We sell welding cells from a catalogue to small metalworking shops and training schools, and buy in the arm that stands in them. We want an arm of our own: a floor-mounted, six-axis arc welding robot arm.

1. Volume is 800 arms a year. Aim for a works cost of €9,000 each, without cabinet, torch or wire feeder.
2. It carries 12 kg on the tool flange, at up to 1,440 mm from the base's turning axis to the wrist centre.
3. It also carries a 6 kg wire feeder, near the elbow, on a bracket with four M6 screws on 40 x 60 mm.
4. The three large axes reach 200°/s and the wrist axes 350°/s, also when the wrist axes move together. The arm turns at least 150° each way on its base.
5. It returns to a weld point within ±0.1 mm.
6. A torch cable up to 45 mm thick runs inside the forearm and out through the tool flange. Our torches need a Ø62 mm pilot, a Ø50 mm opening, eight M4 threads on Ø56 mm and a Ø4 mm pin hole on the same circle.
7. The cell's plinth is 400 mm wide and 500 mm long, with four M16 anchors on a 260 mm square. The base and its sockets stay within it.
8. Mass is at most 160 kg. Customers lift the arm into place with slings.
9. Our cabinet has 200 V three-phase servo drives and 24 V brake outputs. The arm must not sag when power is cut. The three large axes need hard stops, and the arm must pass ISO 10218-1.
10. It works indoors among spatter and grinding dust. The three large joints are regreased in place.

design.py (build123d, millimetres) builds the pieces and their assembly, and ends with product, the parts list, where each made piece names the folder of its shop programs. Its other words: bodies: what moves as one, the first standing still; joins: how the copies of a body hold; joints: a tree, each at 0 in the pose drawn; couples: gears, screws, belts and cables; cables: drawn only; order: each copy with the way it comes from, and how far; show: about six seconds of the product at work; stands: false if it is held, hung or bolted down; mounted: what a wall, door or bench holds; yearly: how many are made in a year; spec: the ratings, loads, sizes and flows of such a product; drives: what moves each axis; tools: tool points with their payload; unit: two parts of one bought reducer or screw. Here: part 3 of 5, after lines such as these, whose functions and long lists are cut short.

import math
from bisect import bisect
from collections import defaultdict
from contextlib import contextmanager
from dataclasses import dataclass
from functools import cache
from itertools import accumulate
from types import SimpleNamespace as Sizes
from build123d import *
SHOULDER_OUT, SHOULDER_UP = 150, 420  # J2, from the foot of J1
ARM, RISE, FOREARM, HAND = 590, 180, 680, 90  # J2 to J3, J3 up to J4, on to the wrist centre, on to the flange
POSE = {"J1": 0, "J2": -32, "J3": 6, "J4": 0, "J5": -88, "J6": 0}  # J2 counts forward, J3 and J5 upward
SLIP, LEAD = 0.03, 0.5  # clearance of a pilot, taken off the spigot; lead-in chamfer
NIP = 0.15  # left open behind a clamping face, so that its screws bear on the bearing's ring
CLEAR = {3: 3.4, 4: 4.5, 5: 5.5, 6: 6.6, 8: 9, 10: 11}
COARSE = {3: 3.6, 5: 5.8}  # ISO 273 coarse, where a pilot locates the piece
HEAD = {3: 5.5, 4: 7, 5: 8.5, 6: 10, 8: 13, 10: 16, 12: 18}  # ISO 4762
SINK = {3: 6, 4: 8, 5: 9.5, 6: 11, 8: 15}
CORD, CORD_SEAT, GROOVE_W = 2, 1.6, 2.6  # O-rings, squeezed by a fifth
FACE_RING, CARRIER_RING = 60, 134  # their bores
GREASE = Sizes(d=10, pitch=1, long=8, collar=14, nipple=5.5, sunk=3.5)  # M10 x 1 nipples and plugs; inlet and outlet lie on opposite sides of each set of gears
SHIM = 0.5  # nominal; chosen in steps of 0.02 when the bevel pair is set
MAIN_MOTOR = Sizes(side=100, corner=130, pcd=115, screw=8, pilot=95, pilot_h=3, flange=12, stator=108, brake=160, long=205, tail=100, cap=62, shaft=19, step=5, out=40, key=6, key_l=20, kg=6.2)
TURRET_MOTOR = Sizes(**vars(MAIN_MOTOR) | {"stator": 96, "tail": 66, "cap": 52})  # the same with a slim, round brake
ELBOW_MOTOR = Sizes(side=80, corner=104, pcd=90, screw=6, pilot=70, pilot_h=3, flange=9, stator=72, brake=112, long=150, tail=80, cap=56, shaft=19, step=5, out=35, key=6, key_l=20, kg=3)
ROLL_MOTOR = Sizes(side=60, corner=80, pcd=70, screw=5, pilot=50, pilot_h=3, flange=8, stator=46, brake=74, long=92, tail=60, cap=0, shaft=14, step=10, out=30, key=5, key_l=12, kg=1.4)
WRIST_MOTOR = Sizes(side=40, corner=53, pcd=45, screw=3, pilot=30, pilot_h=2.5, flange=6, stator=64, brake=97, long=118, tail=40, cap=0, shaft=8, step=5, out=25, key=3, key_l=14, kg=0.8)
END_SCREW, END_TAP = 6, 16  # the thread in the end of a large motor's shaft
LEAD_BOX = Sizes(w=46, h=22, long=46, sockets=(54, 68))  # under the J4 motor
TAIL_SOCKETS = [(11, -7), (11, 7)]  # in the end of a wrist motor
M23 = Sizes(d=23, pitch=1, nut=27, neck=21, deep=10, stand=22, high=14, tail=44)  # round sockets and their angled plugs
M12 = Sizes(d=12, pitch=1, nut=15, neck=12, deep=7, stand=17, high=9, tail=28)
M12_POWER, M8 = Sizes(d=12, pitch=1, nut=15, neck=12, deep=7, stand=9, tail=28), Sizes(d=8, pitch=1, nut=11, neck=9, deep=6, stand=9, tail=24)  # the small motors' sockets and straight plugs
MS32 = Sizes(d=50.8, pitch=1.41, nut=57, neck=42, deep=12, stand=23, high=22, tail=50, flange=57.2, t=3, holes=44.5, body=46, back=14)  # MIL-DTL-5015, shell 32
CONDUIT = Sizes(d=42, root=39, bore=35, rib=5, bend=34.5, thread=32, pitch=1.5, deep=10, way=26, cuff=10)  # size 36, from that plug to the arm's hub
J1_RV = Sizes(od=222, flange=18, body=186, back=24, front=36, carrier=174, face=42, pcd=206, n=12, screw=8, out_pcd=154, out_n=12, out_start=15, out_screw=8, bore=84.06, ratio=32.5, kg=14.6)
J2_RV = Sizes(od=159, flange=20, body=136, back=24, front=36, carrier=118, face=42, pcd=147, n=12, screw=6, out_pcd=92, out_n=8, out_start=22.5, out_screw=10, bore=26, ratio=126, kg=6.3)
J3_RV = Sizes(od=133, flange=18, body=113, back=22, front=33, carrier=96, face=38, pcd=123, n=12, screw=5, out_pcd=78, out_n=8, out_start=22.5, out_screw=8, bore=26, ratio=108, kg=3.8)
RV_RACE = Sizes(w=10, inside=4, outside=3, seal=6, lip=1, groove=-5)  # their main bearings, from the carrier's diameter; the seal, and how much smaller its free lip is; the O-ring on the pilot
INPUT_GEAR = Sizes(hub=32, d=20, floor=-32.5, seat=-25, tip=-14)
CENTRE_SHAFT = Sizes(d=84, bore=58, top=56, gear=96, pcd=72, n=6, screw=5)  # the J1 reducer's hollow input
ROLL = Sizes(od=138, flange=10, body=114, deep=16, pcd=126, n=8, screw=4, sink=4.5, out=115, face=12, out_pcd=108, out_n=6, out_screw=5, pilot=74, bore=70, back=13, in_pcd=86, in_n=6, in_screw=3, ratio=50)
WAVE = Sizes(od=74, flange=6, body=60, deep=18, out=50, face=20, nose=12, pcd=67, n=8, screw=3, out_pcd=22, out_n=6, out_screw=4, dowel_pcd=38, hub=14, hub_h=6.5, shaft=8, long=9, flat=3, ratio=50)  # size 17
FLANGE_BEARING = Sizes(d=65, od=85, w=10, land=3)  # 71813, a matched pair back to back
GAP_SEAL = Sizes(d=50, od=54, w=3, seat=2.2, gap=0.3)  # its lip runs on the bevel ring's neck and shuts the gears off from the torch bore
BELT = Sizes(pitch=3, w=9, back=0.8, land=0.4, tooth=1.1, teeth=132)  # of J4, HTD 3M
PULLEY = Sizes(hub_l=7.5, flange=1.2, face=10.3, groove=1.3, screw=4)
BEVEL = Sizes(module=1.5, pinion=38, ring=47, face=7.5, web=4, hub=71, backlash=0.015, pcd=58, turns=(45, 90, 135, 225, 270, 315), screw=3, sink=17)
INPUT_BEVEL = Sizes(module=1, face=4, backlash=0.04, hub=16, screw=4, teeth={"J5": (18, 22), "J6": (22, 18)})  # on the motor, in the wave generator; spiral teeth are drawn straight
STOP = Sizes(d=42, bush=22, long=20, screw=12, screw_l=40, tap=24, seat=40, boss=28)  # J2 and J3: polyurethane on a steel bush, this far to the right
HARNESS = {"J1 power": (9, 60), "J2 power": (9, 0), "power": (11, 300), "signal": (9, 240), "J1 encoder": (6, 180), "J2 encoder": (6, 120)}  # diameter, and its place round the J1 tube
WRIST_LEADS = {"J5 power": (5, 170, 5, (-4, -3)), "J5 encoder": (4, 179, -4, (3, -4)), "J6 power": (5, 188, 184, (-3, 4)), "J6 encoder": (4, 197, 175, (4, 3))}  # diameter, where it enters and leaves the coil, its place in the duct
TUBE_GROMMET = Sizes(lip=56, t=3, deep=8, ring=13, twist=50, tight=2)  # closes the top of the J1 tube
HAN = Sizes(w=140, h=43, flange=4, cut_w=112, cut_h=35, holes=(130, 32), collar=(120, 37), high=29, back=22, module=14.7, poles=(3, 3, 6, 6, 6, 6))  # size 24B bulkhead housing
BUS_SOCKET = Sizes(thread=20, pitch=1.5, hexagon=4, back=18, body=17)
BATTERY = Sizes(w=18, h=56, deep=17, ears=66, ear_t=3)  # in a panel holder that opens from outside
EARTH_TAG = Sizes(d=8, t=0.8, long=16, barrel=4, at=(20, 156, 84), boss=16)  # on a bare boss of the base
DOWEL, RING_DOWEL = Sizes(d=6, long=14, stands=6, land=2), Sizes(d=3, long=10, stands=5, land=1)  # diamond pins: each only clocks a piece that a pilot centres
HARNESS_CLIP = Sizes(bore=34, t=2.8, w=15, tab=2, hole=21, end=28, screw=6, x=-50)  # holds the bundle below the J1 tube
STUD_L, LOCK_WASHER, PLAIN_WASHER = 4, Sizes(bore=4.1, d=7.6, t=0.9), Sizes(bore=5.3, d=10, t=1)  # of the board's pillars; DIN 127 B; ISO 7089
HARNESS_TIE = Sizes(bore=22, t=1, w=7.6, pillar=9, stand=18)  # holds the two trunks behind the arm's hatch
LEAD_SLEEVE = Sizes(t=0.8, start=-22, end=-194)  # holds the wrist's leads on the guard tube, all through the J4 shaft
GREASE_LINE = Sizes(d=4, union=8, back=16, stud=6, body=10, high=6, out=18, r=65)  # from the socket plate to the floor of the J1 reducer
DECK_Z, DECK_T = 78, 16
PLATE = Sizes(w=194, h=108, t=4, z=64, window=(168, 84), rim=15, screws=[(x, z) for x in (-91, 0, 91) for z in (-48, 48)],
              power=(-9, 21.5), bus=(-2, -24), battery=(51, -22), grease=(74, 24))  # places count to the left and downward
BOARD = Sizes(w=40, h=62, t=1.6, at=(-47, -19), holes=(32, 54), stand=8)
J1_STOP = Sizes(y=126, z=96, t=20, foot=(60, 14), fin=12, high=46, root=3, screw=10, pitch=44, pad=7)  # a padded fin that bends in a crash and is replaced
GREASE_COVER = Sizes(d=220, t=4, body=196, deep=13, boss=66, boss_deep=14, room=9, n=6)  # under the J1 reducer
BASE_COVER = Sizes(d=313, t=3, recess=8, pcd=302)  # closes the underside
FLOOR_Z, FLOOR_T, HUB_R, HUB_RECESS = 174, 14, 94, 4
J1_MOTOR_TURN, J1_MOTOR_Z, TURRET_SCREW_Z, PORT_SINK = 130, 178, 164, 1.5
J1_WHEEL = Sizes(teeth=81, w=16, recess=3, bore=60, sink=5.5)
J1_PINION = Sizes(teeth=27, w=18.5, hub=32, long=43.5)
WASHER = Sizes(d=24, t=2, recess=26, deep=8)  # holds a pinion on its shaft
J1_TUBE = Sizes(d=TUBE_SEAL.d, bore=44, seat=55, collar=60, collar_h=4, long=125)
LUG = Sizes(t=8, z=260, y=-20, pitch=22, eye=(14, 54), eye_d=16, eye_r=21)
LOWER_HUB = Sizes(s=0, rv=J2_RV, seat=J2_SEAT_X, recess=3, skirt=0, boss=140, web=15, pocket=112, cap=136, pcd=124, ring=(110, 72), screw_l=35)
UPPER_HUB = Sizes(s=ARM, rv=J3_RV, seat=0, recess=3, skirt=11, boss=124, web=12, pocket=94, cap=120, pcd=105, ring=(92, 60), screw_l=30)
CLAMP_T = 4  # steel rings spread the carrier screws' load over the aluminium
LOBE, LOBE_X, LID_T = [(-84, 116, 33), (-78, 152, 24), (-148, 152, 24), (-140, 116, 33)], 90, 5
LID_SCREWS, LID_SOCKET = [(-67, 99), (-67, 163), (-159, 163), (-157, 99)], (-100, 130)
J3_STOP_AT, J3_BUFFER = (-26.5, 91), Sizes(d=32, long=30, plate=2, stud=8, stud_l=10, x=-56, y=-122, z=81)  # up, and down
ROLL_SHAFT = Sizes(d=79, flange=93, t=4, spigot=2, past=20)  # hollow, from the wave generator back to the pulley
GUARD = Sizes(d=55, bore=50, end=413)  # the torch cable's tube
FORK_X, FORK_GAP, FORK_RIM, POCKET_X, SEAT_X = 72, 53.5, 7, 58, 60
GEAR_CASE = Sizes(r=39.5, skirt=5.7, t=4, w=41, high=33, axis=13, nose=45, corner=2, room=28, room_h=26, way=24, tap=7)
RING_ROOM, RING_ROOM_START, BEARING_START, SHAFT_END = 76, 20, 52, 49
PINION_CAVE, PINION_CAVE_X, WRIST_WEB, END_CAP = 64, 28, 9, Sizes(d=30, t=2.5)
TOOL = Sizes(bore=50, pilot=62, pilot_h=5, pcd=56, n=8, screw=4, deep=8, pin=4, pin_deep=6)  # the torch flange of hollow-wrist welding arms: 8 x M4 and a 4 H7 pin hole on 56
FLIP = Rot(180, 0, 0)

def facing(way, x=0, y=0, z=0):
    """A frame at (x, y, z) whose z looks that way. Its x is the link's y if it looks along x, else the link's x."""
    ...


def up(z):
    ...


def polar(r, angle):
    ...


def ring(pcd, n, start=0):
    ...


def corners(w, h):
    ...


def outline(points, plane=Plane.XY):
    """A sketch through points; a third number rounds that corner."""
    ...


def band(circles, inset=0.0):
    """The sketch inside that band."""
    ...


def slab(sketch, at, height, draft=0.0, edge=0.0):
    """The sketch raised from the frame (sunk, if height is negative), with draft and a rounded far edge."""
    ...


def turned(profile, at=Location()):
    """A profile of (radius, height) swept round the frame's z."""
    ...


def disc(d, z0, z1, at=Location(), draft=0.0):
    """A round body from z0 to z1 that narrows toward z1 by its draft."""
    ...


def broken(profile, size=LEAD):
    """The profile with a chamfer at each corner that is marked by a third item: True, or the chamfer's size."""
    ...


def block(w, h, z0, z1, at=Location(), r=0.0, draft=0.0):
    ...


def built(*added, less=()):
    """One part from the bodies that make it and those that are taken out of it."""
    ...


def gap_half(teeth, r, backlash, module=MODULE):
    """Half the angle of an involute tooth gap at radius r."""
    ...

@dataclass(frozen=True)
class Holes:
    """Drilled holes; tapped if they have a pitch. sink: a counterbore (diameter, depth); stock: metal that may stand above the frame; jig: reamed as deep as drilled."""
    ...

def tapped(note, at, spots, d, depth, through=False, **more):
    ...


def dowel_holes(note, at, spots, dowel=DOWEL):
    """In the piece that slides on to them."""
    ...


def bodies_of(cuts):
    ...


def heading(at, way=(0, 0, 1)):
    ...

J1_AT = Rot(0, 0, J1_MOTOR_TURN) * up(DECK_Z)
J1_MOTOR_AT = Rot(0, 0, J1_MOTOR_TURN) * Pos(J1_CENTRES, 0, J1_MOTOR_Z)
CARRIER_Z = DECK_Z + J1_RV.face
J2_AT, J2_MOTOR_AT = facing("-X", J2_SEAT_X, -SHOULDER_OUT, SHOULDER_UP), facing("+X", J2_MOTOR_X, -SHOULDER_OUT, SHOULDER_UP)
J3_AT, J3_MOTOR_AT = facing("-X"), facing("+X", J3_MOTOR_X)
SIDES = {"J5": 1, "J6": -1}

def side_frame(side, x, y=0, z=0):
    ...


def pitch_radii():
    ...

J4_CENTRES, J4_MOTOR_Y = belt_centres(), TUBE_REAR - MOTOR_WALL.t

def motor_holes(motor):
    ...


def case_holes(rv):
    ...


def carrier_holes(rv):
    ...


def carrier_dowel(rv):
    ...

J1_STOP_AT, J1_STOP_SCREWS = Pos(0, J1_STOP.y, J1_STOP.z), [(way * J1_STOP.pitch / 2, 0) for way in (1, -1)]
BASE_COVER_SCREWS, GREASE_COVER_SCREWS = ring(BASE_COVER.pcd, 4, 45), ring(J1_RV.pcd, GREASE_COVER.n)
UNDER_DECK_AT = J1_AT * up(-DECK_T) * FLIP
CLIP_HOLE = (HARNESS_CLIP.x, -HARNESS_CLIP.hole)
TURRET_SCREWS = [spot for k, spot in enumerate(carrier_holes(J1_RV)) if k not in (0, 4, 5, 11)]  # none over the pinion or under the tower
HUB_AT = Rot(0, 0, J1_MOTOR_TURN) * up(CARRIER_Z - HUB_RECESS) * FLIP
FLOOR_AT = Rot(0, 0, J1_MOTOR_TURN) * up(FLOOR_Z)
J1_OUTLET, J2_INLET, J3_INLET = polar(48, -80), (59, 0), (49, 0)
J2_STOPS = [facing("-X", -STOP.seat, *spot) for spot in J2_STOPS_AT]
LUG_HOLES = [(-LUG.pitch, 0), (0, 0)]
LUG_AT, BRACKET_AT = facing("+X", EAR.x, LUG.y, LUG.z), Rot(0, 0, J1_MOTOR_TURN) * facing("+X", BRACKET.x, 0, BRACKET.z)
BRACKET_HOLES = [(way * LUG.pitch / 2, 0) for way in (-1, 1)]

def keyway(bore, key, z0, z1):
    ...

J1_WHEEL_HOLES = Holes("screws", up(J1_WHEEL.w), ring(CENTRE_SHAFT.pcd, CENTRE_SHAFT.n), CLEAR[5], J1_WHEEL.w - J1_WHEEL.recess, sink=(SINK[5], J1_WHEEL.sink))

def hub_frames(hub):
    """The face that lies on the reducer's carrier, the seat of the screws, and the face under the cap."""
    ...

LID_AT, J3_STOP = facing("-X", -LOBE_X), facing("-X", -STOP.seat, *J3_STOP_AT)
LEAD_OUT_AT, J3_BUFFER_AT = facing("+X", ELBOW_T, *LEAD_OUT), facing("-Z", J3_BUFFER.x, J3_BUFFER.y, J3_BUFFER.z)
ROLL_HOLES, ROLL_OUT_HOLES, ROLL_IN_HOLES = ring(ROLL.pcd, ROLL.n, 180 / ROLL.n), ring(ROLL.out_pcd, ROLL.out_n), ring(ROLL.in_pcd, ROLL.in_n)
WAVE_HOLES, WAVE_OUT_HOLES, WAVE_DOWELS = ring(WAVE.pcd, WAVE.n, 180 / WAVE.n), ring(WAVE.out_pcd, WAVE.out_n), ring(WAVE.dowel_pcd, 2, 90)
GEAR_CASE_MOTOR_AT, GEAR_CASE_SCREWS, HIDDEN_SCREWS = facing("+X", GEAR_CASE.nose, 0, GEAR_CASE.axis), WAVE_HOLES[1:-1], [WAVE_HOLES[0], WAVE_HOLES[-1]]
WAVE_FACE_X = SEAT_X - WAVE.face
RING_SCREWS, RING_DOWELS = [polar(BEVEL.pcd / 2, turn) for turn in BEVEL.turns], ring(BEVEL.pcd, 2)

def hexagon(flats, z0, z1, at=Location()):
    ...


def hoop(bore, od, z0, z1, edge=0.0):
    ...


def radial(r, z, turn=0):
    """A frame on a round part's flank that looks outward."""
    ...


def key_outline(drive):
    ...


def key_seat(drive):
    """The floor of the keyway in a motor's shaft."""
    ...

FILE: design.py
def lip_ring(d, od, z0, z1):
    """A rubber-covered ring whose lip points toward z0."""
    shape = [(0.9, 1), (1, 0.9), (1, 0.1), (0.9, 0), (0.72, 0), (0.72, 0.72), (0.36, 0.72), (0.36, 0.08), (0.2, 0.08), (0, 0.28), (0.2, 0.72), (0.22, 1)]
    return turned([(d / 2 + a * (od - d) / 2, z0 + b * (z1 - z0)) for a, b in shape])


def make_lip_seal(seal):
    return built(lip_ring(seal.d, seal.od, 0, seal.w))


def make_gap_seal():
    """Its back lies on z = 0; the lip is drawn free."""
    r, out, heel = GAP_SEAL.d / 2, GAP_SEAL.od / 2, GAP_SEAL.w / 2
    return built(turned([(r, 0), (out, 0), (out, heel), (r + 0.9, heel), (out - 0.2, GAP_SEAL.w - 0.4), (out - 0.6, GAP_SEAL.w), (r, heel + 0.2)]))


def race(bearing, play):
    """The row of balls or rollers."""
    r, size, z = (bearing.d + bearing.od) / 4, (bearing.od - bearing.d) * 0.15 + play, bearing.w / 2
    return turned([(r - size, z), (r, z - size), (r + size, z), (r, z + size)])


def make_outer_ring(bearing):
    return built(hoop(bearing.od - 2 * bearing.land, bearing.od, 0, bearing.w, 0.3), less=[race(bearing, 0.04)])


def make_inner_ring(bearing):
    return built(hoop(bearing.d, bearing.d + 2 * bearing.land, 0, bearing.w, 0.3), race(bearing, 0))


@cache
def make_grease_nipple():
    stem = [(1, -GREASE.nipple), (GREASE.d / 2, -GREASE.nipple), (GREASE.d / 2, 1), (2.2, 3), (2.2, 6), (3.25, 7.5), (3.25, 8.5), (2, 10.5), (1, 10.5)]
    return built(turned(stem), hexagon(11, 0, 3), less=[disc(2, -1, 4)])


def make_line_nipple():
    """A nipple with a union for the grease line behind it."""
    return built(make_grease_nipple(), disc(GREASE_LINE.union, -GREASE_LINE.back, -GREASE.nipple), less=[disc(2, -GREASE_LINE.back, 0)])


def make_line_elbow():
    """Its stud points down, its union along +x."""
    line, union = GREASE_LINE, facing("+X", 0, 0, GREASE_LINE.high)
    return built(disc(line.stud, GREASE_COVER.room - GREASE_COVER.deep, 0), block(line.body, line.body, 0, line.high + line.body / 2, r=1), hexagon(line.union, 0, line.out, union),
                 less=[disc(2.5, -line.body, line.high + 2), disc(2, 0, line.out, union)])


@cache
def make_drain_plug():
    return built(disc(GREASE.d, -GREASE.long, 0), disc(GREASE.collar, 0, 3), less=[hexagon(5, -2, 3)])


@cache
def make_stop_sleeve():
    return built(hoop(STOP.bush, STOP.d, 0.5, STOP.long - 0.5, 0.5))


@cache
def make_stop_bush():
    return built(hoop(STOP.screw + 0.2, STOP.bush, 0, STOP.long, 0.2))


def make_stop_pad():
    return built(block(J1_STOP.t, J1_STOP.t, 0, J1_STOP.pad, r=1))


def make_j3_buffer():
    r = J3_BUFFER.d / 2
    return built(turned([(0, J3_BUFFER.plate), (r, J3_BUFFER.plate), (r, J3_BUFFER.long, 4), (0, J3_BUFFER.long)]))


def make_buffer_stud():
    return built(turned(broken([(0, -J3_BUFFER.stud_l), (J3_BUFFER.stud / 2, -J3_BUFFER.stud_l, 0.6), (J3_BUFFER.stud / 2, 0), (J3_BUFFER.d / 2, 0), (J3_BUFFER.d / 2, J3_BUFFER.plate), (0, J3_BUFFER.plate)])))


@cache
def make_end_cap():
    return built(turned(broken([(0, 0), (END_CAP.d / 2, 0, 0.4), (END_CAP.d / 2, END_CAP.t), (END_CAP.d / 2 - 1.5, END_CAP.t), (END_CAP.d / 2 - 1.5, 1.2), (0, 1.2)])))


def make_grommet(grommet):
    """Its groove takes a wall that lies from z = 0 down."""
    bore, hole, lip, wall = grommet.bore / 2, grommet.hole / 2, grommet.lip / 2, -grommet.wall
    inside = [(0, grommet.dome - 2), (bore - 2, grommet.dome - 2), (bore, 0), (bore, wall - 2.5, 1)]
    outside = [(grommet.barb / 2 - 1, wall - 2.5), (grommet.barb / 2, wall), (hole, wall), (hole, 0), (lip, 0), (lip, 2.5, 1.5), (bore + 2, 2.5), (bore - 1, grommet.dome), (0, grommet.dome)]
    return built(turned([*inside, *outside]), less=[disc(d, 0, grommet.dome, Pos(x, y)) for x, y, d in grommet.ways])


def in_tube_grommet(name):
    return polar(TUBE_GROMMET.ring, HARNESS[name][1] - TUBE_GROMMET.twist)


def make_tube_grommet():
    """Its lip lies on z = 0."""
    plug, r = TUBE_GROMMET, (J1_TUBE.bore + TUBE_GROMMET.tight) / 2
    return built(turned(broken([(0, -plug.deep), (r, -plug.deep, 2), (r, 0), (plug.lip / 2, 0), (plug.lip / 2, plug.t, 1), (0, plug.t)])),
                 less=[disc(d, -plug.deep, plug.t, Pos(*in_tube_grommet(name))) for name, (d, _) in HARNESS.items()])


# ================================================================ bought: servo motors. The flange lies on z = 0, the shaft points down, the leads leave toward +x
def motor_section(motor, z0, z1, less=0.0, scalloped=True):
    """A length of the square body, with its corners cut away for the screws."""
    reach = HEAD[motor.screw] / 2 + 1
    with BuildSketch() as sketch:
        Rectangle(motor.side - less, motor.side - less)
        Circle(motor.corner / 2, mode=Mode.INTERSECT)
        if scalloped:
            with PolarLocations(motor.pcd / 2 + 10, 4, 45):
                SlotCenterToCenter(20, 2 * reach, mode=Mode.SUBTRACT)
    return slab(sketch.sketch, up(z0), z1 - z0)


def journal(motor):
    return motor.shaft + 6


def end_tap(drive):
    return tapped("end screw", up(-drive.out) * FLIP, [(0, 0)], END_SCREW, END_TAP)

def flange_taps(motor):
    """The J4 motor is screwed on from the shaft's side."""
    return tapped("screws", FLIP, motor_holes(motor), motor.screw, motor.flange, True)


def motor_sockets(motor):
    """The power and the encoder socket: its plug, its sizes and its tip."""
    if motor.cap:
        return [("Power plug", M23, radial(motor.tail / 2 + M23.stand, (motor.stator + motor.brake) / 2)), ("Encoder plug", M12, radial(motor.tail / 2 - 5 + M12.stand, motor.brake + 8))]
    if motor is ROLL_MOTOR:
        tips = [facing("+X", motor.side / 2 + LEAD_BOX.h - 1 + M12_POWER.stand, 0, z) for z in LEAD_BOX.sockets]
    else:
        tips = [Pos(*spot, motor.long + M12_POWER.stand) for spot in TAIL_SOCKETS]
    return list(zip(("Small power plug", "Small encoder plug"), (M12_POWER, M8), tips))


def socket_body(size, at, long):
    return built(disc(size.d, -size.deep - 2, 0, at), block(size.nut - 1, size.nut - 1, -long, -size.deep - 2, at, 3) if size is M23 else disc(size.d + 2, -long, -size.deep - 2, at), less=[disc(size.d - 4, -size.deep + 2, 0, at)])


def make_motor_frame(motor):
    flutes = [Rot(0, 0, turn) * block(2, 3, motor.flange + 4, motor.stator - 4, Pos(motor.side / 2, way * motor.side * 0.22)) for turn in (0, 90, 180, 270) for way in (1, -1)]
    return built(motor_section(motor, 0, motor.flange, scalloped=False), motor_section(motor, motor.flange, motor.stator), turned(broken([(0, 0), ((motor.pilot - SLIP) / 2, 0), ((motor.pilot - SLIP) / 2, -motor.pilot_h, True), (0, -motor.pilot_h)])),
                 less=[disc(0.8 * motor.side, motor.flange + 1, motor.stator), disc(journal(motor) + 0.06, -motor.step, motor.stator), *(flutes if motor.cap else []),
                       *(flange_taps(motor) if motor is ROLL_MOTOR else Holes("screws", up(motor.flange), motor_holes(motor), CLEAR[motor.screw], motor.flange)).bodies()])


def make_motor_stator(motor):
    inner, outer, low, high, head = 0.23 * motor.side, 0.4 * motor.side, motor.flange + 2, motor.stator - 1, 0.12 * motor.side
    return built(turned([(inner + 1, low), (outer - 2, low), (outer - 2, low + head), (outer, low + head), (outer, high - head), (outer - 2, high - head), (outer - 2, high), (inner + 1, high),
                         (inner + 1, high - head), (inner, high - head), (inner, low + head), (inner + 1, low + head)]))


def make_motor_rotor(motor):
    """Shaft, magnets, brake disc and code disc."""
    magnets, head, tail, mid = 0.23 * motor.side - 0.4, 0.12 * motor.side, motor.shaft * 0.4, (motor.stator + motor.brake) / 2
    shaft = [(0, -motor.out), (motor.shaft / 2, -motor.out, True), (motor.shaft / 2, -motor.step), (journal(motor) / 2, -motor.step), (journal(motor) / 2, motor.flange + 2 + head), (magnets, motor.flange + 2 + head),
             (magnets, motor.stator - 1 - head), (tail, motor.stator - 1 - head), (tail, mid - 2), (0.3 * motor.side, mid - 2), (0.3 * motor.side, mid + 2), (tail, mid + 2),
             (tail, motor.brake + 6), (0.22 * motor.side, motor.brake + 6), (0.22 * motor.side, motor.brake + 7.5), (0, motor.brake + 7.5)]
    return built(turned(broken(shaft)), less=[slab(key_outline(motor), key_seat(motor), motor.key), *(end_tap(motor).bodies() if motor.cap else [])])


def make_motor_brake(motor):
    mid, third = (motor.stator + motor.brake) / 2, (motor.brake - motor.stator) / 3
    slim = motor.tail < motor.side
    outside = [motor_section(motor, motor.stator, motor.stator + 3 if slim else motor.brake, 2), disc(motor.tail - 2 if slim else motor.tail / 2, motor.stator, motor.brake)]
    if motor.cap:
        outside += [socket_body(*motor_sockets(motor)[0][1:], M23.stand + 3.5)]
    ribs = [Rot(0, 0, turn) * block(3, 2.5, mid - third / 2, mid + third, Pos(motor.side / 2 - 1, k * motor.side * 0.08)) for turn in (90, 180, 270) for k in range(-3, 4)] if motor.cap and not slim else []
    return built(*outside, less=[disc(0.8 * motor.shaft + 0.06, motor.stator, motor.brake), disc(0.6 * motor.side + 2, mid - 2.1, mid + 2.1), *ribs])


def make_motor_encoder(motor):
    if motor.cap:
        cap = [(0, motor.brake), (motor.tail / 2 - 5, motor.brake), (motor.tail / 2 - 5, motor.brake + 16, 2), (motor.cap / 2, motor.brake + 16), (motor.cap / 2 - 1, motor.long, 4), (0, motor.long)]
        outside = [turned(cap), socket_body(*motor_sockets(motor)[1][1:], M12.stand + 2)]
    else:
        box = [block(LEAD_BOX.h, LEAD_BOX.w, motor.long - LEAD_BOX.long, motor.long, Pos((motor.side + LEAD_BOX.h) / 2 - 1, 0), 1.5)] if motor is ROLL_MOTOR else []
        outside = [motor_section(motor, motor.brake, motor.long, 1), *box, *[socket_body(size, at, size.stand + 2) for _, size, at in motor_sockets(motor)]]
    return built(*outside, less=[disc(0.44 * motor.side + 3, motor.brake, motor.brake + 12)])


def plug_nut(size):
    return turned(broken([(0, 3), (size.nut / 2, 3, 1), (size.nut / 2, -size.deep, True), (size.d / 2, -size.deep), (size.d / 2, 0), (0, 0)]))


def make_straight_plug(size):
    return built(plug_nut(size), turned([(0, 3), (size.neck / 2, 3), (size.neck / 2, size.tail - 10), (size.neck / 2 - 2, size.tail), (0, size.tail)]))


def make_plug(size):
    """An angled plug: its nut screws on over z = 0, its tail points along +x."""
    neck, tail = size.neck, facing("+X", 0, 0, size.high)
    with BuildPart() as plug:
        add(plug_nut(size))
        add(turned([(0, 0), (neck / 2, 0), (neck / 2, size.high + neck / 2 + 0.5, neck / 3), (0, size.high + neck / 2 + 0.5)]))
        add(disc(neck - 2, 0, size.tail - 8, tail))
        add(hexagon(neck - 2.5, size.tail - 8, size.tail, tail))
        if size is MS32:
            add(disc(CONDUIT.thread, size.tail - CONDUIT.deep - 2, size.tail, tail), mode=Mode.SUBTRACT)
    return plug.part


# ================================================================ bought: reducers. The case's seat lies on z = 0
def rv_races(rv):
    return (1 - rv.back, rv.front - RV_RACE.seal - RV_RACE.w)


def carrier_taps(rv):
    return tapped("output screws", up(rv.face), carrier_holes(rv), rv.out_screw, 2 * rv.out_screw + 2)


def make_rv_case(rv):
    seat, body, (rear, front) = rv.carrier / 2 + RV_RACE.outside, rv.body / 2, rv_races(rv)
    pins = rv.carrier / 2 - RV_RACE.inside + 0.04
    wall = [(seat, -rv.back), (body - SLIP / 2, -rv.back, True), (body - SLIP / 2, 0), (rv.od / 2, 0, True), (rv.od / 2, rv.flange, True), (body, rv.flange), (body, rv.front, True), (seat, rv.front),
            (seat, front), (pins, front), (pins, rear + RV_RACE.w), (seat, rear + RV_RACE.w)]
    groove = [] if rv is J1_RV else [hoop(rv.body - 2 * CORD_SEAT, rv.body + 1, RV_RACE.groove - GROOVE_W / 2, RV_RACE.groove + GROOVE_W / 2)]
    return built(turned(broken(wall)), less=[*groove, *Holes("case screws", up(rv.flange), case_holes(rv), CLEAR[rv.screw], rv.flange).bodies()])


def make_rv_carrier(rv):
    """With its crank shafts' spur gears, drawn without teeth."""
    r, neck, shoulder, bore = (rv.carrier - SLIP) / 2, rv.carrier / 2 - RV_RACE.inside, rv.front - RV_RACE.seal + 0.05, rv.bore / 2
    sun = CENTRE_SHAFT.gear if rv is J1_RV else INPUT_GEAR.d
    gear = neck - 6 - sun / 2
    wall = [(neck - 5, -rv.back), (neck + 2, -rv.back), (neck + 2, 0.95 - rv.back), (neck, 0.95 - rv.back), (neck, shoulder), (r, shoulder), (r, rv.face, True), (bore, rv.face, True), (bore, INPUT_GEAR.tip + 1), (neck - 5, INPUT_GEAR.tip + 1)]
    return built(turned(broken(wall)), *[disc(gear, 2 - rv.back, INPUT_GEAR.tip + 2, Pos(*spot)) for spot in ring(sun + gear + 1, 3)],
                 less=bodies_of([carrier_taps(rv), dowel_holes("dowel", up(rv.face), carrier_dowel(rv))]))


def make_rv_bearing(rv):
    return built(hoop(rv.carrier - 2 * RV_RACE.inside + 0.06, rv.carrier + 2 * RV_RACE.outside, 0, RV_RACE.w, 0.6))


def make_rv_seal(rv):
    return built(lip_ring(rv.carrier - RV_RACE.lip, rv.carrier + 2 * RV_RACE.outside, rv.front - RV_RACE.seal + 1, rv.front))


def make_input_gear(motor):
    """The pinion that comes with a reducer, bored for this motor."""
    shoulder = INPUT_GEAR.floor - 0.5 - motor.out + motor.step
    wall = [(motor.shaft / 2, shoulder, True), (INPUT_GEAR.hub / 2, shoulder, True), (INPUT_GEAR.hub / 2, INPUT_GEAR.seat, 1), (INPUT_GEAR.d / 2, INPUT_GEAR.seat), (INPUT_GEAR.d / 2, INPUT_GEAR.tip, True),
            (SINK[END_SCREW] / 2, INPUT_GEAR.tip), (SINK[END_SCREW] / 2, INPUT_GEAR.seat), (CLEAR[END_SCREW] / 2, INPUT_GEAR.seat), (CLEAR[END_SCREW] / 2, INPUT_GEAR.floor), (motor.shaft / 2, INPUT_GEAR.floor)]
    return built(turned(broken(wall)), less=[keyway(motor.shaft, motor.key, shoulder, INPUT_GEAR.floor)])


CENTRE_TAPS = tapped("wheel screws", up(CENTRE_SHAFT.top), J1_WHEEL_HOLES.spots, CENTRE_SHAFT.screw, 12)


def make_centre_shaft():
    r, bore, gear, low = CENTRE_SHAFT.d / 2, CENTRE_SHAFT.bore / 2, CENTRE_SHAFT.gear / 2, -J1_RV.back
    wall = [(bore, low, True), (gear, low, True), (gear, INPUT_GEAR.tip + 0.95), (r, INPUT_GEAR.tip + 0.95), (r, J1_RV.face + 0.05), (r + 2, J1_RV.face + 0.05), (r + 2, J1_RV.face + 2), (r - SLIP / 2, J1_RV.face + 2),
            (r - SLIP / 2, CENTRE_SHAFT.top, True), (bore, CENTRE_SHAFT.top, True)]
    return built(turned(broken(wall)), less=CENTRE_TAPS.bodies())


ROLL_SPLINE = Sizes(d=96, wall=0.5, floor=-4, race=50, step=3, collar=6)
ROLL_TAPS = [tapped("output screws", up(ROLL.face), ROLL_OUT_HOLES, ROLL.out_screw, ROLL.face - ROLL_SPLINE.step - 0.5, True), tapped("input screws", up(-ROLL.back) * FLIP, ROLL_IN_HOLES, ROLL.in_screw, 6.5)]


def roll_race(play):
    r = ROLL_SPLINE.race + play
    return [(r, -5), (r, -3.5), (r + 2.5, -1), (r, 1.5), (r, ROLL_SPLINE.step + 0.5 - 25 * play)]


def make_roll_case():
    """The circular spline and the outer ring of the crossed roller bearing."""
    r, teeth, out = (ROLL.body - SLIP) / 2, ROLL_SPLINE.d / 2 + 0.1, ROLL.out / 2 + 0.1
    wall = [(out, ROLL_SPLINE.step), (out, ROLL.flange), (ROLL.od / 2, ROLL.flange, True), (ROLL.od / 2, 0, 0.3), (r, 0), (r, -ROLL.deep, True), (teeth, -ROLL.deep), (teeth, -5.1), (ROLL_SPLINE.race + 0.02, -5.1), *roll_race(0.02)[1:]]
    return built(turned(broken(wall)), less=Holes("screws", up(ROLL.flange), ROLL_HOLES, CLEAR[ROLL.screw] + 0.3, ROLL.flange, sink=(SINK[ROLL.screw], ROLL.sink)).bodies())


def make_roll_output():
    """The flexspline on the inner ring."""
    r, cup, bore, collar = ROLL.out / 2, ROLL_SPLINE.d / 2, ROLL.pilot / 2, ROLL_SPLINE.collar
    wall = [(r, ROLL_SPLINE.step + 0.5), (r, ROLL.face, 0.3), (bore, ROLL.face, True), (bore, collar + 1.05), (bore + 1.1, collar + 1.05), (bore + 1.1, collar - 0.05), (bore, collar - 0.05), (bore, ROLL_SPLINE.floor),
            (cup - ROLL_SPLINE.wall, ROLL_SPLINE.floor), (cup - ROLL_SPLINE.wall, -ROLL.back), (cup, -ROLL.back), (cup, -5), *roll_race(0)]
    return built(turned(broken(wall)), less=ROLL_TAPS[0].bodies())


def make_roll_input():
    """The hollow wave generator."""
    r, cam, bore, collar, seat = ROLL.pilot / 2, ROLL_SPLINE.d / 2 - ROLL_SPLINE.wall - 0.1, ROLL.bore / 2, ROLL_SPLINE.collar, ROLL_SHAFT.spigot + 0.5 - ROLL.back
    wall = [(bore, collar + 1), (r + 1, collar + 1), (r + 1, collar), (r - 0.02, collar), (r - 0.02, ROLL_SPLINE.floor - 0.1), (cam, ROLL_SPLINE.floor - 0.1), (cam, -ROLL.back), (r, -ROLL.back, True), (r, seat), (bore, seat)]
    return built(turned(broken(wall)), less=ROLL_TAPS[1].bodies())


WAVE_TAPS = tapped("output screws", up(-WAVE.face) * FLIP, WAVE_OUT_HOLES, WAVE.out_screw, 8)
WAVE_SPLINE = Sizes(d=44, wall=0.5, floor=-8.5, top=2.5)


def make_wave_case():
    """The circular spline and the outer ring of the crossed roller bearing."""
    r, out = (WAVE.body - SLIP) / 2, WAVE.out / 2 + 0.02
    wall = [(out, -WAVE.deep), (r, -WAVE.deep, True), (r, 0), (WAVE.od / 2, 0, 0.3), (WAVE.od / 2, WAVE.flange, True), (WAVE.hub / 2 + 0.02, WAVE.flange), (WAVE.hub / 2 + 0.02, WAVE_SPLINE.top + 0.5),
            (WAVE_SPLINE.d / 2 + 0.1, WAVE_SPLINE.top + 0.5), (WAVE_SPLINE.d / 2 + 0.1, WAVE_SPLINE.floor + 0.1), (out, WAVE_SPLINE.floor + 0.1), (out, -11), (out + 2.5, -13.5), (out, -16)]
    return built(turned(broken(wall)), less=Holes("screws", up(WAVE.flange), WAVE_HOLES, COARSE[WAVE.screw], WAVE.flange).bodies())


def make_wave_output():
    """The flexspline on the inner ring."""
    r, cup = (WAVE.out - SLIP) / 2, WAVE_SPLINE.d / 2
    wall = [(0, -WAVE.face - BEVEL.web), ((WAVE.nose - SLIP) / 2, -WAVE.face - BEVEL.web, True), ((WAVE.nose - SLIP) / 2, -WAVE.face), (r, -WAVE.face, True), (r, -16), (r + 2.5, -13.5), (r, -11), (r, WAVE_SPLINE.floor), (cup, WAVE_SPLINE.floor),
            (cup, WAVE_SPLINE.top), (cup - WAVE_SPLINE.wall, WAVE_SPLINE.top), (cup - WAVE_SPLINE.wall, WAVE_SPLINE.floor + 1.5), (WAVE.shaft / 2 + 0.02, WAVE_SPLINE.floor + 1.5), (WAVE.shaft / 2 + 0.02, -16), (0, -16)]
    return built(turned(broken(wall)), less=bodies_of([WAVE_TAPS, dowel_holes("dowels", WAVE_TAPS.at, WAVE_DOWELS)]))


def shank(play, z0, z1):
    """A round shank with a flat."""
    return built(disc(WAVE.shaft - play, z0, z1), less=[block(WAVE.shaft, WAVE.shaft, z0, z1, Pos(WAVE.flat + (WAVE.shaft - play) / 2, 0))])


def make_wave_input():
    """The wave generator, with a bore for the bevel wheel's shank."""
    r, cam, hub = WAVE.shaft / 2, WAVE_SPLINE.d / 2 - WAVE_SPLINE.wall - 0.1, WAVE.hub / 2
    shaft = [(0, -15.9), (r, -15.9), (r, -3.5), (cam, -3.5), (cam, WAVE_SPLINE.top), (hub + 2, WAVE_SPLINE.top), (hub + 2, WAVE_SPLINE.top + 0.45), (hub, WAVE_SPLINE.top + 0.45), (hub, WAVE.hub_h, 0.3), (0, WAVE.hub_h)]
    return built(turned(broken(shaft)), less=[shank(0, WAVE.hub_h - WAVE.long, WAVE.hub_h)])


# ================================================================ bought: the belt, its pulleys and the bevel pairs
def belt_slant():
    r1, r2 = pitch_radii()
    return math.asin((r1 - r2) / J4_CENTRES)


def on_belt(s, h):
    """The point that lies s along the loop, clockwise from the top of the motor's pulley, and h outside the pitch line."""
    (r1, r2), a = pitch_radii(), belt_slant()
    run, wrap = J4_CENTRES * math.cos(a), r2 * (math.pi - 2 * a)
    if s < run:
        return (r1 + h) * math.sin(a) + s * math.cos(a), (r1 + h) * math.cos(a) - s * math.sin(a)
    if s < run + wrap:
        return J4_CENTRES + (r2 + h) * math.sin(t := a + (s - run) / r2), (r2 + h) * math.cos(t)
    if s < 2 * run + wrap:
        return J4_CENTRES + (r2 + h) * math.sin(a) - (s - run - wrap) * math.cos(a), -(r2 + h) * math.cos(a) - (s - run - wrap) * math.sin(a)
    return (r1 + h) * math.sin(t := math.pi - a + (s - 2 * run - wrap) / r1), (r1 + h) * math.cos(t)


def pulley_turns():
    """How far each pulley is turned when its grooves take the belt's teeth."""
    (r1, r2), a = pitch_radii(), belt_slant()
    return [90 - math.degrees(a + s) for s in (-BELT.pitch / 2 / r1, (BELT.pitch / 2 - J4_CENTRES * math.cos(a)) / r2)]


def make_belt():
    tooth = [(-0.95, -BELT.land), (-0.45, -BELT.land - BELT.tooth), (0.45, -BELT.land - BELT.tooth), (0.95, -BELT.land)]
    r1, r2 = pitch_radii()
    inside = Wire.make_polygon([(*on_belt((k + 0.5) * BELT.pitch + u, h), 0) for k in range(BELT.teeth) for u, h in tooth])
    with BuildPart() as belt:
        extrude(Face(band([(0, 0, r1 + BELT.back), (J4_CENTRES, 0, r2 + BELT.back)]).face().outer_wire(), [inside]), amount=BELT.w, dir=(0, 0, 1))
    return belt.part


def pulley_screws(pulley):
    return [radial(pulley.hub / 2, PULLEY.hub_l / 2, turn) for turn in (120, 240)]


def make_pulley(pulley):
    r, low = pulley.teeth * BELT.pitch / math.tau - BELT.land, PULLEY.hub_l + PULLEY.flange
    high, bore, hub = low + PULLEY.face, pulley.bore / 2, pulley.hub / 2
    wall = [(bore, 0, 0.3), (hub, 0, 0.3), (hub, PULLEY.hub_l), (r + 2, PULLEY.hub_l), (r + 2, low), (r, low), (r, high), (r + 2, high), (r + 2, high + PULLEY.flange), (bore, high + PULLEY.flange, 0.3)]
    groove = outline([(r + 0.3, 1.2), (r - PULLEY.groove, 0.6), (r - PULLEY.groove, -0.6), (r + 0.3, -1.2)])
    return built(turned(broken(wall)), less=[*[slab(groove, Rot(0, 0, 360 * k / pulley.teeth) * up(low), PULLEY.face) for k in range(pulley.teeth)], *[disc(PULLEY.screw, -5, 1, at) for at in pulley_screws(pulley)],
                                             *([keyway(pulley.bore, pulley.key, 0, high + PULLEY.flange)] if pulley.key else [])])


def on_cone(teeth, mate, share, v, pair):
    """(radius, distance from the apex) of a point v above the pitch cone, at a share of the cone's length."""
    cone = math.atan2(teeth, mate)
    return share * (pair.module * teeth / 2 + v * math.cos(cone)), share * (pair.module * mate / 2 - v * math.sin(cone))


def toe(teeth, mate, pair):
    return 1 - pair.face / (pair.module * math.hypot(teeth, mate) / 2)


def bevel_rim(teeth, mate, pair=BEVEL):
    """The toothed rim's outline: under the toe, the two tips, under the heel."""
    near = toe(teeth, mate, pair)
    return [on_cone(teeth, mate, share, v * pair.module, pair) for share, v in ((near, -1.6), (near, 1), (1, 1), (1, -1.8))]


def bevel_gaps(teeth, mate, pair=BEVEL):
    virtual = teeth * math.hypot(teeth, mate) / mate
    r = pair.module * virtual / 2
    flank = [((r + v) * math.sin(half := gap_half(virtual, r + v, pair.backlash, pair.module)), (r + v) * math.cos(half) - r) for v in (k * pair.module for k in (-1.25, -0.6, 0, 0.6, 1.2))]
    shape = [*flank, *[(-u, v) for u, v in flank[::-1]]]
    ends = [Wire.make_polygon([(on_cone(teeth, mate, share, v, pair)[0], share * u, on_cone(teeth, mate, share, v, pair)[1]) for u, v in shape]) for share in (toe(teeth, mate, pair) - 0.035, 1.04)]
    gap = Solid.make_loft(ends, ruled=True)
    return [Rot(0, 0, 360 * k / teeth) * gap for k in range(teeth)]


INPUT_PINION_SCREW = radial(INPUT_BEVEL.hub / 2, GEAR_CASE.nose - WRIST_MOTOR.step - 5, 180)  # it holds the pinion on the shaft's shoulder; the key drives it


def make_input_pinion(axis):
    teeth, mate = INPUT_BEVEL.teeth[axis]
    rim, hub, shoulder, floor = bevel_rim(teeth, mate, INPUT_BEVEL), INPUT_BEVEL.hub / 2, GEAR_CASE.nose - WRIST_MOTOR.step, GEAR_CASE.nose - WRIST_MOTOR.out - 0.5
    wall = [(0, rim[0][1]), *rim, (rim[-1][0], rim[-1][1] + 1), (hub, rim[-1][1] + 3), (hub, shoulder, True), (WRIST_MOTOR.shaft / 2, shoulder, 0.3), (WRIST_MOTOR.shaft / 2, floor), (0, floor)]
    return built(turned(broken(wall)), less=[*bevel_gaps(teeth, mate, INPUT_BEVEL), keyway(WRIST_MOTOR.shaft, WRIST_MOTOR.key, floor, shoulder), disc(INPUT_BEVEL.screw, -5, 1, INPUT_PINION_SCREW)])


def make_input_wheel(axis):
    """Its shank is bonded into the wave generator, and drives it by a flat."""
    mate, teeth = INPUT_BEVEL.teeth[axis]
    rim, back = bevel_rim(teeth, mate, INPUT_BEVEL), GEAR_CASE.axis + WAVE.flange - WAVE.hub_h
    return built(turned([(0, rim[0][1]), *rim, (rim[-1][0] - 0.3, back), (0, back)]), shank(0.04, back, back + WAVE.long - 0.5), less=bevel_gaps(teeth, mate, INPUT_BEVEL))


def make_bevel_pinion():
    rim, web, back = bevel_rim(BEVEL.pinion, BEVEL.ring), WAVE_FACE_X - BEVEL.web, WAVE_FACE_X - SHIM
    wall = [(WAVE.nose / 2, back, True), (WAVE.nose / 2, web), (WAVE.out_pcd / 2 + 6, web), (WAVE.out_pcd / 2 + 6, rim[0][1]), *rim, (rim[-1][0] - 1, back)]
    return built(turned(broken(wall)), less=[*bevel_gaps(BEVEL.pinion, BEVEL.ring), *Holes("screws", up(back), WAVE_OUT_HOLES, CLEAR[WAVE.out_screw], BEVEL.web).bodies()])


RING_FLOOR = SHAFT_END - 2 * NIP
RING_TAPS = tapped("screws", up(RING_FLOOR), RING_SCREWS, BEVEL.screw, 8)


def make_bevel_ring():
    """It centres on the shaft's end; its neck carries the torch bore on to the gap seal."""
    rim, neck, hub = bevel_rim(BEVEL.ring, BEVEL.pinion), RING_ROOM_START + GAP_SEAL.gap, BEARING_START - SHIM
    wall = [(TOOL.bore / 2, RING_FLOOR, True), (TOOL.bore / 2, neck, True), (GAP_SEAL.od / 2, neck), (GAP_SEAL.od / 2, rim[0][1]), *rim, (BEVEL.hub / 2, rim[-1][1] + 3), (BEVEL.hub / 2, hub, 0.3),
            (FLANGE_BEARING.d / 2, hub, 0.3), (FLANGE_BEARING.d / 2, RING_FLOOR)]
    return built(turned(broken(wall)), less=[*bevel_gaps(BEVEL.ring, BEVEL.pinion), *bodies_of([RING_TAPS, dowel_holes("dowels", RING_TAPS.at, RING_DOWELS, RING_DOWEL)])])


# ================================================================ bought: sockets, cable holders and battery
@cache
def make_base_socket():
    pegs = [disc(5, -1, 3, radial(HAN.collar[0] / 2, HAN.high - 9, turn)) for turn in (0, 180)]
    poles = {3: [(0, y, 4) for y in (-9, 0, 9)], 6: [(x, y, 2.5) for x in (-3, 3) for y in (-8, 0, 8)]}
    contacts = [disc(d, HAN.high - 18, HAN.high - 8, Pos((2.5 - k) * HAN.module + x, y)) for k, n in enumerate(HAN.poles) for x, y, d in poles[n]]
    return built(block(HAN.w, HAN.h, 0, HAN.flange, r=4), block(*HAN.collar, HAN.flange, HAN.high, r=4), block(HAN.cut_w - 1, HAN.cut_h - 1, -HAN.back, 0, r=3), *pegs,
                 less=[block(HAN.cut_w - 4, HAN.cut_h - 6, HAN.high - 8, HAN.high, r=2), *contacts, *Holes("screws", up(HAN.flange), corners(*HAN.holes), CLEAR[4], HAN.flange).bodies()])


def make_bus_socket():
    return built(disc(BUS_SOCKET.thread, -PLATE.t - 3, 0), disc(BUS_SOCKET.body, -PLATE.t - BUS_SOCKET.back, 0), hexagon(M23.nut - 1, 0, BUS_SOCKET.hexagon), disc(M23.d, 0, M23.stand), less=[disc(M23.d - 4, M23.stand - M23.deep + 2, M23.stand)])


def make_trunk_socket():
    return built(block(MS32.flange, MS32.flange, 0, MS32.t, r=4), disc(MS32.body, -LID_T - MS32.back, 0), disc(MS32.d, 0, MS32.stand),
                 less=[disc(MS32.d - 5, MS32.stand - MS32.deep, MS32.stand), *Holes("screws", up(MS32.t), corners(MS32.holes, MS32.holes), CLEAR[4], MS32.t).bodies()])


def make_conduit():
    """From its gland on z = 0, corrugated, to an elbow that opens toward -y over the arm's hub."""
    r, root, bore, straight = CONDUIT.d / 2, CONDUIT.root / 2, CONDUIT.bore / 2, math.hypot(*LID_SOCKET) - MS32.tail - CONDUIT.bend
    ribs = [(radius, z + share * CONDUIT.rib) for z in range(CONDUIT.cuff, int(straight) - CONDUIT.cuff, CONDUIT.rib) for radius, share in ((r, 0), (root, 0.15), (root, 0.4), (r, 0.55))]
    with BuildPart() as conduit:
        add(turned([(CONDUIT.way / 2, -CONDUIT.deep), (CONDUIT.thread / 2, -CONDUIT.deep), (CONDUIT.thread / 2, 0), (r, 0), *ribs, (r, straight), (bore, straight), (bore, CONDUIT.cuff), (CONDUIT.way / 2, 0)]))
        with BuildSketch(Plane.XY.offset(straight)):
            Circle(r)
            Circle(bore, mode=Mode.SUBTRACT)
        revolve(axis=Axis((0, -CONDUIT.bend, straight), (1, 0, 0)), revolution_arc=90)
    return conduit.part


@cache
def make_standoff():
    return built(hexagon(5.5, 0, BOARD.stand), disc(3, -STUD_L, 0), less=[disc(3, BOARD.stand - 6, BOARD.stand)])


def make_earth_tag():
    barrel_at = facing("+Y", 0, 0, EARTH_TAG.barrel / 2)
    return built(slab(band([(0, 0, EARTH_TAG.d / 2), (0, EARTH_TAG.d + 1, 1.5)]), Location(), EARTH_TAG.t), disc(EARTH_TAG.barrel, EARTH_TAG.d, EARTH_TAG.long, barrel_at), less=[disc(4.3, -1, 1)])


def clip_middle(clip):
    return clip.bore / 2 + clip.t + 0.1


def make_clip(clip):
    """It stands on its tab; the cables run along y."""
    loop = facing("+Y", 0, 0, clip_middle(clip)) * hoop(clip.bore, clip.bore + 2 * clip.t, -clip.w / 2 - 1.2, clip.w / 2 + 1.2)
    return built(loop, block(clip.end + 3, clip.w, 0, clip.tab, Pos(clip.end / 2 - 1.5, 0), 2), less=[disc(clip.screw + 0.4, 0, clip.tab, Pos(clip.hole, 0))])


def on_guard(lead):
    d, turn = WRIST_LEADS[lead][:2]
    return polar((GUARD.d + d) / 2 + 0.1, turn)


def make_lead_sleeve():
    bundle = [(0, 0, GUARD.d / 2 + 0.03), *[(*on_guard(lead), WRIST_LEADS[lead][0] / 2 + 0.1) for lead in ("J5 power", "J6 power", "J6 encoder")]]
    long = LEAD_SLEEVE.start - LEAD_SLEEVE.end
    return built(slab(band(bundle, -LEAD_SLEEVE.t), Location(), long), less=[slab(band(bundle), up(-1), long + 2)])


def make_harness_tie():
    """It stands on its pillar; the cables run along y."""
    tie = HARNESS_TIE
    loop = facing("+Y", 0, 0, tie.stand + tie.bore / 2 + tie.t) * hoop(tie.bore, tie.bore + 2 * tie.t, -tie.w / 2, tie.w / 2)
    return built(loop, disc(tie.pillar, 0, tie.stand + tie.t - 0.1), less=[disc(4, 0, 10)])


def make_battery():
    ears = [(0, way * BATTERY.ears / 2) for way in (-1, 1)]
    flange, lid = block(BATTERY.w + 5, BATTERY.ears + 8, 0, BATTERY.ear_t, r=4), block(BATTERY.w, BATTERY.h, BATTERY.ear_t, BATTERY.ear_t + 2, r=3)
    return built(block(BATTERY.w, BATTERY.h, -BATTERY.deep, 0, r=3), flange, lid, less=Holes("screws", up(BATTERY.ear_t), ears, CLEAR[3], BATTERY.ear_t).bodies())


# ================================================================ putting it together
ON_ARM = Pos(0, -SHOULDER_OUT, SHOULDER_UP) * Rot(POSE["J2"], 0, 0)
ON_ELBOW = ON_ARM * up(ARM) * Rot(-POSE["J3"], 0, 0)
ON_FOREARM = ON_ELBOW * up(RISE)
ON_WRIST = ON_FOREARM * Pos(0, -FOREARM, 0) * Rot(-POSE["J5"], 0, 0)
LINKS = {"base": Location(), "turret": Location(), "lower arm": ON_ARM, "elbow": ON_ELBOW, "forearm": ON_FOREARM, "wrist": ON_WRIST, "flange": ON_WRIST}
MOTORS = {"J1 motor": TURRET_MOTOR, "Main motor": MAIN_MOTOR, "J3 motor": ELBOW_MOTOR, "J4 motor": ROLL_MOTOR, "Wrist motor": WRIST_MOTOR}
placed, bodies, joins, benches, motors, tails = defaultdict(list), {link: [] for link in LINKS}, [], [[]], {}, {}


def place(piece, body, *places):
    """Adds copies of a piece to a body, and gives their names."""
    copies = [f"{piece}-{len(placed[piece]) + k + 1}" for k in range(len(places))]
    placed[piece] += places
    bodies.setdefault(body, []).extend(copies)
    return copies


def step(copies, at, travel=60):
    """The copies come in down the frame's z (up it, if travel is negative)."""
    benches[-1].append({"put": copies, "from": heading(at, (0, 0, travel)), "travel": abs(travel)} if benches[-1] else {"put": copies})
    return copies[0]


def put(piece, body, at, travel=60, spots=((0, 0),)):
    return step(place(piece, body, *[at * Pos(*spot) for spot in spots]), at, travel)


def step_along(copies, at, moves):
    """The copies come in by several straight moves, which are listed from their place outward, in the frame."""
    benches[-1].append({"put": copies, "path": [[round(v, 3) for v in (at * Pos(*move)).position - at.position] for move in moves]})


def screws(d, long, body, at, spots=((0, 0),), travel=20):
    """Socket screws of class 12.9. All but the earth screw are set with medium-strength thread locker."""
    put(f"Screw M{d}x{long}", body, at, long + travel, spots)


def join(a, b, how="press"):
    joins.append([a, b, how])


@contextmanager
def bench(name, at, travel=0, moves=()):
    """What is put together here is built aside, then goes in as one."""
    benches.append([])
    yield
    steps = benches.pop()
    benches[-1].append({"group": name, "steps": steps})
    if moves:
        step_along([f"@{name}"], at, moves)
    else:
        step([f"@{name}"], at, travel)


def put_motor(axis, kind, link, at, rotor_at, travel=60):
    """at: the flange, with the leads toward +x; rotor_at: the same, with the keyway toward +x."""
    fixed = [place(f"{kind} {part}", link, at)[0] for part in ("frame", "stator", "brake", "encoder")]
    motors[axis] = [fixed[1], *place(f"{kind} rotor", f"{axis} rotor", rotor_at)]
    step([*fixed, motors[axis][1]], at, travel)
    put(f"Key {MOTORS[kind].key}", f"{axis} rotor", rotor_at * key_seat(MOTORS[kind]), 30)


def put_plugs(axis, motor, link, at, turns=(0, 0)):
    for (name, size, socket), lead, turn in zip(motor_sockets(motor), ("power", "encoder"), turns):
        put(name, link, plug := at * socket * Rot(0, 0, turn), 20 if motor.cap else 12)
        tails[f"{axis} {lead}"] = plug * (facing("+X", size.tail, 0, size.high) if motor.cap else up(size.tail))


def put_reducer(axis, rv, fixed, output, at, screw_long, turned_by=0):
    copies = [*place(f"{axis} reducer case", fixed, at), *place(f"{axis} reducer carrier", output, at * Rot(0, 0, turned_by)), *place(f"{axis} reducer seal", fixed, at),
              *place(f"{axis} reducer bearing", fixed, *[at * up(z) for z in rv_races(rv)])]
    if rv is J1_RV:
        step([*copies, *place("J1 centre shaft", "J1 input", at)], at, 160)
    else:
        with bench(f"{axis} reducer", at, 160):
            step(copies, at)
            put(f"O-ring {rv.body - 2 * CORD}", fixed, at * up(RV_RACE.groove), -40)
    screws(rv.screw, screw_long, fixed, at * up(rv.flange), case_holes(rv), 50)


def put_stop(link, at):
    step([*place("Stop bush", link, at), *place("Stop sleeve", link, at)], at, 40)
    screws(STOP.screw, STOP.screw_l, link, at * up(STOP.long))


def put_dowels(link, at, spots, casting, piece="Dowel", dowel=DOWEL):
    copies = place(piece, link, *[at * Pos(x, y, dowel.stands - dowel.long) * Rot(0, 0, math.degrees(math.atan2(y, x))) for x, y in spots])
    step(copies, at, 30)
    for copy in copies:
        join(copy, casting)


def put_pinion(piece, body, at):
    """A keyed pinion, drawn against its shaft's shoulder by a washer and an end screw."""
    put(piece, body, at, -60)
    put("End washer", body, at * up(WASHER.deep - WASHER.t), -30)
    screws(END_SCREW, 16, body, at * up(WASHER.deep - WASHER.t) * FLIP)


def put_direct_drive(axis, kind, rv, fixed, output, rv_at, motor_at, turn, case_screw, motor_screw, plug_turns):
    """A reducer, and the motor that looks into it from the other side of the casting."""
    motor = MOTORS[kind]
    put_reducer(axis, rv, fixed, output, rv_at, case_screw, -POSE[axis])
    put(f"O-ring {FACE_RING}", fixed, motor_at * up(-motor.pilot_h - CORD_SEAT / 2), 30)
    with bench(f"{axis} motor", motor_at, 80):
        put_motor(axis, kind, fixed, motor_at * Rot(0, 0, turn), motor_at)
        put(f"{axis} input gear", f"{axis} rotor", rv_at, 50)
        screws(END_SCREW, 20, f"{axis} rotor", rv_at * up(INPUT_GEAR.seat))
    screws(motor.screw, motor_screw, fixed, motor_at * up(motor.flange), motor_holes(motor), motor.long)
    put_plugs(axis, motor, fixed, motor_at * Rot(0, 0, turn), plug_turns)


def put_bearing(name, bearing, outer, inner, at, travel):
    rings = [*place(f"{name} outer ring", outer, at), *place(f"{name} inner ring", inner, at)]
    step(rings, at, travel)
    return rings


def apex_at(axis):
    """Where a wrist motor's axis meets the J5 axis; z looks out of the beam."""
    return ON_FOREARM * side_frame(SIDES[axis], SEAT_X + WAVE.flange + GEAR_CASE.axis, -FOREARM)


def wrist_motor_at(axis):
    """Its sockets lie toward the beam."""
    return apex_at(axis) * up(-GEAR_CASE.axis) * GEAR_CASE_MOTOR_AT * Rot(0, 0, -90)


def put_wave(axis, output_body):
    side = SIDES[axis]
    case_at, output_at = ON_FOREARM * side_frame(side, SEAT_X, -FOREARM), ON_WRIST * side_frame(side, SEAT_X)
    hub = place("Strain wave input", f"{axis} input", case_at)
    step([*place("Strain wave case", "forearm", case_at), *place("Strain wave output", output_body, output_at), *hub], case_at, 60)
    join(put(f"{axis} bevel wheel", f"{axis} input", apex_at(axis) * FLIP, -30), *hub, "glue")

def put_wrist_drive(axis):
    """The motor, with its pinion and gear case, comes down on the bevel wheel; the case is filled with grease."""
    case_at, motor_at = apex_at(axis) * up(-GEAR_CASE.axis), wrist_motor_at(axis)
    rotor_at = motor_at * Rot(0, 0, 180 / INPUT_BEVEL.teeth[axis][0])
    screws(WAVE.screw, 12, "forearm", case_at, HIDDEN_SCREWS)
    with bench(f"{axis} drive", case_at, 60):
        put("Wrist gear case", "forearm", case_at)
        with bench(f"{axis} motor", motor_at, 50):
            put_motor(axis, "Wrist motor", "forearm", motor_at, rotor_at)
            put(f"{axis} bevel pinion", f"{axis} rotor", pinion_at := rotor_at * up(-GEAR_CASE.nose), -30)
            put("Set screw M4x4", f"{axis} rotor", pinion_at * INPUT_PINION_SCREW, 8)
        screws(WRIST_MOTOR.screw, 12, "forearm", motor_at * up(WRIST_MOTOR.flange), motor_holes(WRIST_MOTOR), WRIST_MOTOR.long)
        put_plugs(axis, WRIST_MOTOR, "forearm", motor_at)
    screws(WAVE.screw, 16, "forearm", case_at * up(GEAR_CASE.t), GEAR_CASE_SCREWS, 30)


def put_pulley(pulley, body, at):
    with bench(f"pulley {pulley.teeth}", at, 40):
        put(f"Pulley {pulley.teeth}", body, at)
        for seat in pulley_screws(pulley):
            put("Set screw M4x4", body, at * seat, 30)


def build_base_and_turret():
    put("Base", "base", Location())
    with bench("J1 stop", J1_STOP_AT, 70):
        put("J1 stop", "base", facing("-Y", 0, J1_STOP.y + J1_STOP.t / 2, J1_STOP.z))
        for side in (1, -1):
            join(put("Stop pad", "base", side_frame(side, J1_STOP.fin / 2, J1_STOP.y, J1_STOP.z + J1_STOP.high - J1_STOP.t / 2 - 1), 20), "J1 stop-1", "glue")
    screws(J1_STOP.screw, 30, "base", J1_STOP_AT * up(J1_STOP.foot[1]), J1_STOP_SCREWS, 40)
    put_reducer("J1", J1_RV, "base", "turret", J1_AT, 30)
    cover_at = J1_AT * up(-DECK_T)
    with bench("J1 grease cover", cover_at, -80):
        put("J1 grease cover", "base", cover_at)
        join(put("Tube seal", "base", cover_at * up(-GREASE_COVER.room) * FLIP, -30), "J1 grease cover-1")
        put(f"O-ring {J1_RV.body}", "base", cover_at * up(-GROOVE_W / 2), 30)
        put("Line elbow", "base", LINE_ELBOW_AT, 20)
    screws(5, 12, "base", UNDER_DECK_AT * up(GREASE_COVER.t), GREASE_COVER_SCREWS)
    # The underside is closed while the base can still be turned over: the harness lies in its clip, with its ends up through the reducer and out of the socket box
    floor_at = up(BASE_COVER.recess - BASE_COVER.t)
    with bench("base cover", floor_at, -70):
        put("Base cover", "base", floor_at)
        put("Harness clip", "base", Pos(HARNESS_CLIP.x, 0, BASE_COVER.recess) * Rot(0, 0, -90), 30)
        step(place("Nut", "base", Pos(*CLIP_HOLE, BASE_COVER.recess + HARNESS_CLIP.tab)), facing("-Y"), 30)
        put("Button screw", "base", floor_at * Pos(*CLIP_HOLE) * FLIP, 30)
    screws(4, 10, "base", floor_at * FLIP, BASE_COVER_SCREWS)
    wheel_at = J1_AT * up(CENTRE_SHAFT.top - J1_WHEEL.recess)
    put("J1 wheel", "J1 input", wheel_at)
    screws(CENTRE_SHAFT.screw, 16, "J1 input", wheel_at * up(J1_WHEEL.w - J1_WHEEL.sink), J1_WHEEL_HOLES.spots)
    put(f"O-ring {CARRIER_RING}", "turret", up(CARRIER_Z + CORD_SEAT / 2))
    with bench("turret", Location(), 120):
        put("Turret", "turret", Location())
        put_dowels("turret", HUB_AT * up(-HUB_RECESS), carrier_dowel(J1_RV), "Turret-1")
    screws(J1_RV.out_screw, 60, "turret", FLOOR_AT * up(TURRET_SCREW_Z - FLOOR_Z), TURRET_SCREWS, 40)
    tube = place("J1 cable tube", "turret", up(FLOOR_Z))  # it comes down behind the back stop's web, and in under it
    step_along(tube, Location(), [(0, 0, J1_TUBE.long + 10), (0, J1_TUBE.collar, 0), (0, 0, 2 * J1_TUBE.long)])
    join(*tube, "Turret-1", "glue")
    join(put("Tube grommet", "turret", up(FLOOR_Z), 30), "J1 cable tube-1")
    put("Drain plug", "turret", FLOOR_AT * Pos(*J1_OUTLET, -PORT_SINK), 30)
    put(f"O-ring {FACE_RING}", "turret", J1_MOTOR_AT * up(-MAIN_MOTOR.pilot_h - CORD_SEAT / 2), 100)
    with bench("J1 motor", J1_MOTOR_AT, 160):
        put_motor("J1", "J1 motor", "turret", J1_MOTOR_AT * Rot(0, 0, 180), J1_MOTOR_AT)
        put_pinion("J1 pinion", "J1 rotor", J1_MOTOR_AT * up(-TURRET_MOTOR.step - J1_PINION.long))
    screws(MAIN_MOTOR.screw, 25, "turret", J1_MOTOR_AT * up(MAIN_MOTOR.flange), motor_holes(MAIN_MOTOR), MAIN_MOTOR.long)
    put_plugs("J1", TURRET_MOTOR, "turret", J1_MOTOR_AT * Rot(0, 0, 180), (-90, 0))
    for at in J2_STOPS:
        put_stop("turret", at)
    put_direct_drive("J2", "Main motor", J2_RV, "turret", "lower arm", J2_AT, J2_MOTOR_AT, 0, 30, 25, (208, 222))
    put("Grease nipple", "turret", J2_MOTOR_AT * Pos(*J2_INLET), 30)
    for piece, at, holes in (("Lifting lug", LUG_AT, LUG_HOLES), ("Lifting bracket", BRACKET_AT, BRACKET_HOLES)):
        put(piece, "turret", at, 30)
        screws(8, 20, "turret", at * up(LUG.t), holes)


def put_hub_screws(hub, piece, at):
    put(piece, "lower arm", at, 60)
    screws(hub.rv.out_screw, hub.screw_l, "lower arm", at * up(CLAMP_T), carrier_holes(hub.rv), 50)
    put("Drain plug", "lower arm", at, 60)


def build_arm_and_elbow():
    lower, upper = ([ON_ARM * at for at in hub_frames(hub)] for hub in (LOWER_HUB, UPPER_HUB))
    put(f"O-ring {FACE_RING}", "lower arm", lower[0] * up(-CORD_SEAT / 2), -30)
    with bench("lower arm", lower[1], 100):
        put("Lower arm", "lower arm", ON_ARM)
        for hub, frames in ((LOWER_HUB, lower), (UPPER_HUB, upper)):
            put_dowels("lower arm", frames[0], carrier_dowel(hub.rv), "Lower arm-1")
    put_hub_screws(LOWER_HUB, "Lower clamp ring", lower[1])
    put(f"O-ring {FACE_RING}", "lower arm", upper[0] * up(-CORD_SEAT / 2), 30)
    with bench("elbow", upper[0], 150):
        put("Elbow", "elbow", ON_ELBOW)
        put_direct_drive("J3", "J3 motor", J3_RV, "elbow", "lower arm", ON_ELBOW * J3_AT, ON_ELBOW * J3_MOTOR_AT, 180, 30, 20, (180, 180))
        put("Grease nipple", "elbow", ON_ELBOW * J3_MOTOR_AT * Pos(*J3_INLET), 30)
        put_stop("elbow", ON_ELBOW * J3_STOP)
        step([*place("Buffer stud", "elbow", ON_ELBOW * J3_BUFFER_AT), *place("J3 buffer", "elbow", ON_ELBOW * J3_BUFFER_AT)], ON_ELBOW * J3_BUFFER_AT, 20)
        join("J3 buffer-1", "Buffer stud-1", "glue")  # it comes bonded to its plate
        join(put("Lead grommet", "elbow", ON_ELBOW * LEAD_OUT_AT, 20), "Elbow-1", "snap")
    put_hub_screws(UPPER_HUB, "Upper clamp ring", upper[1])
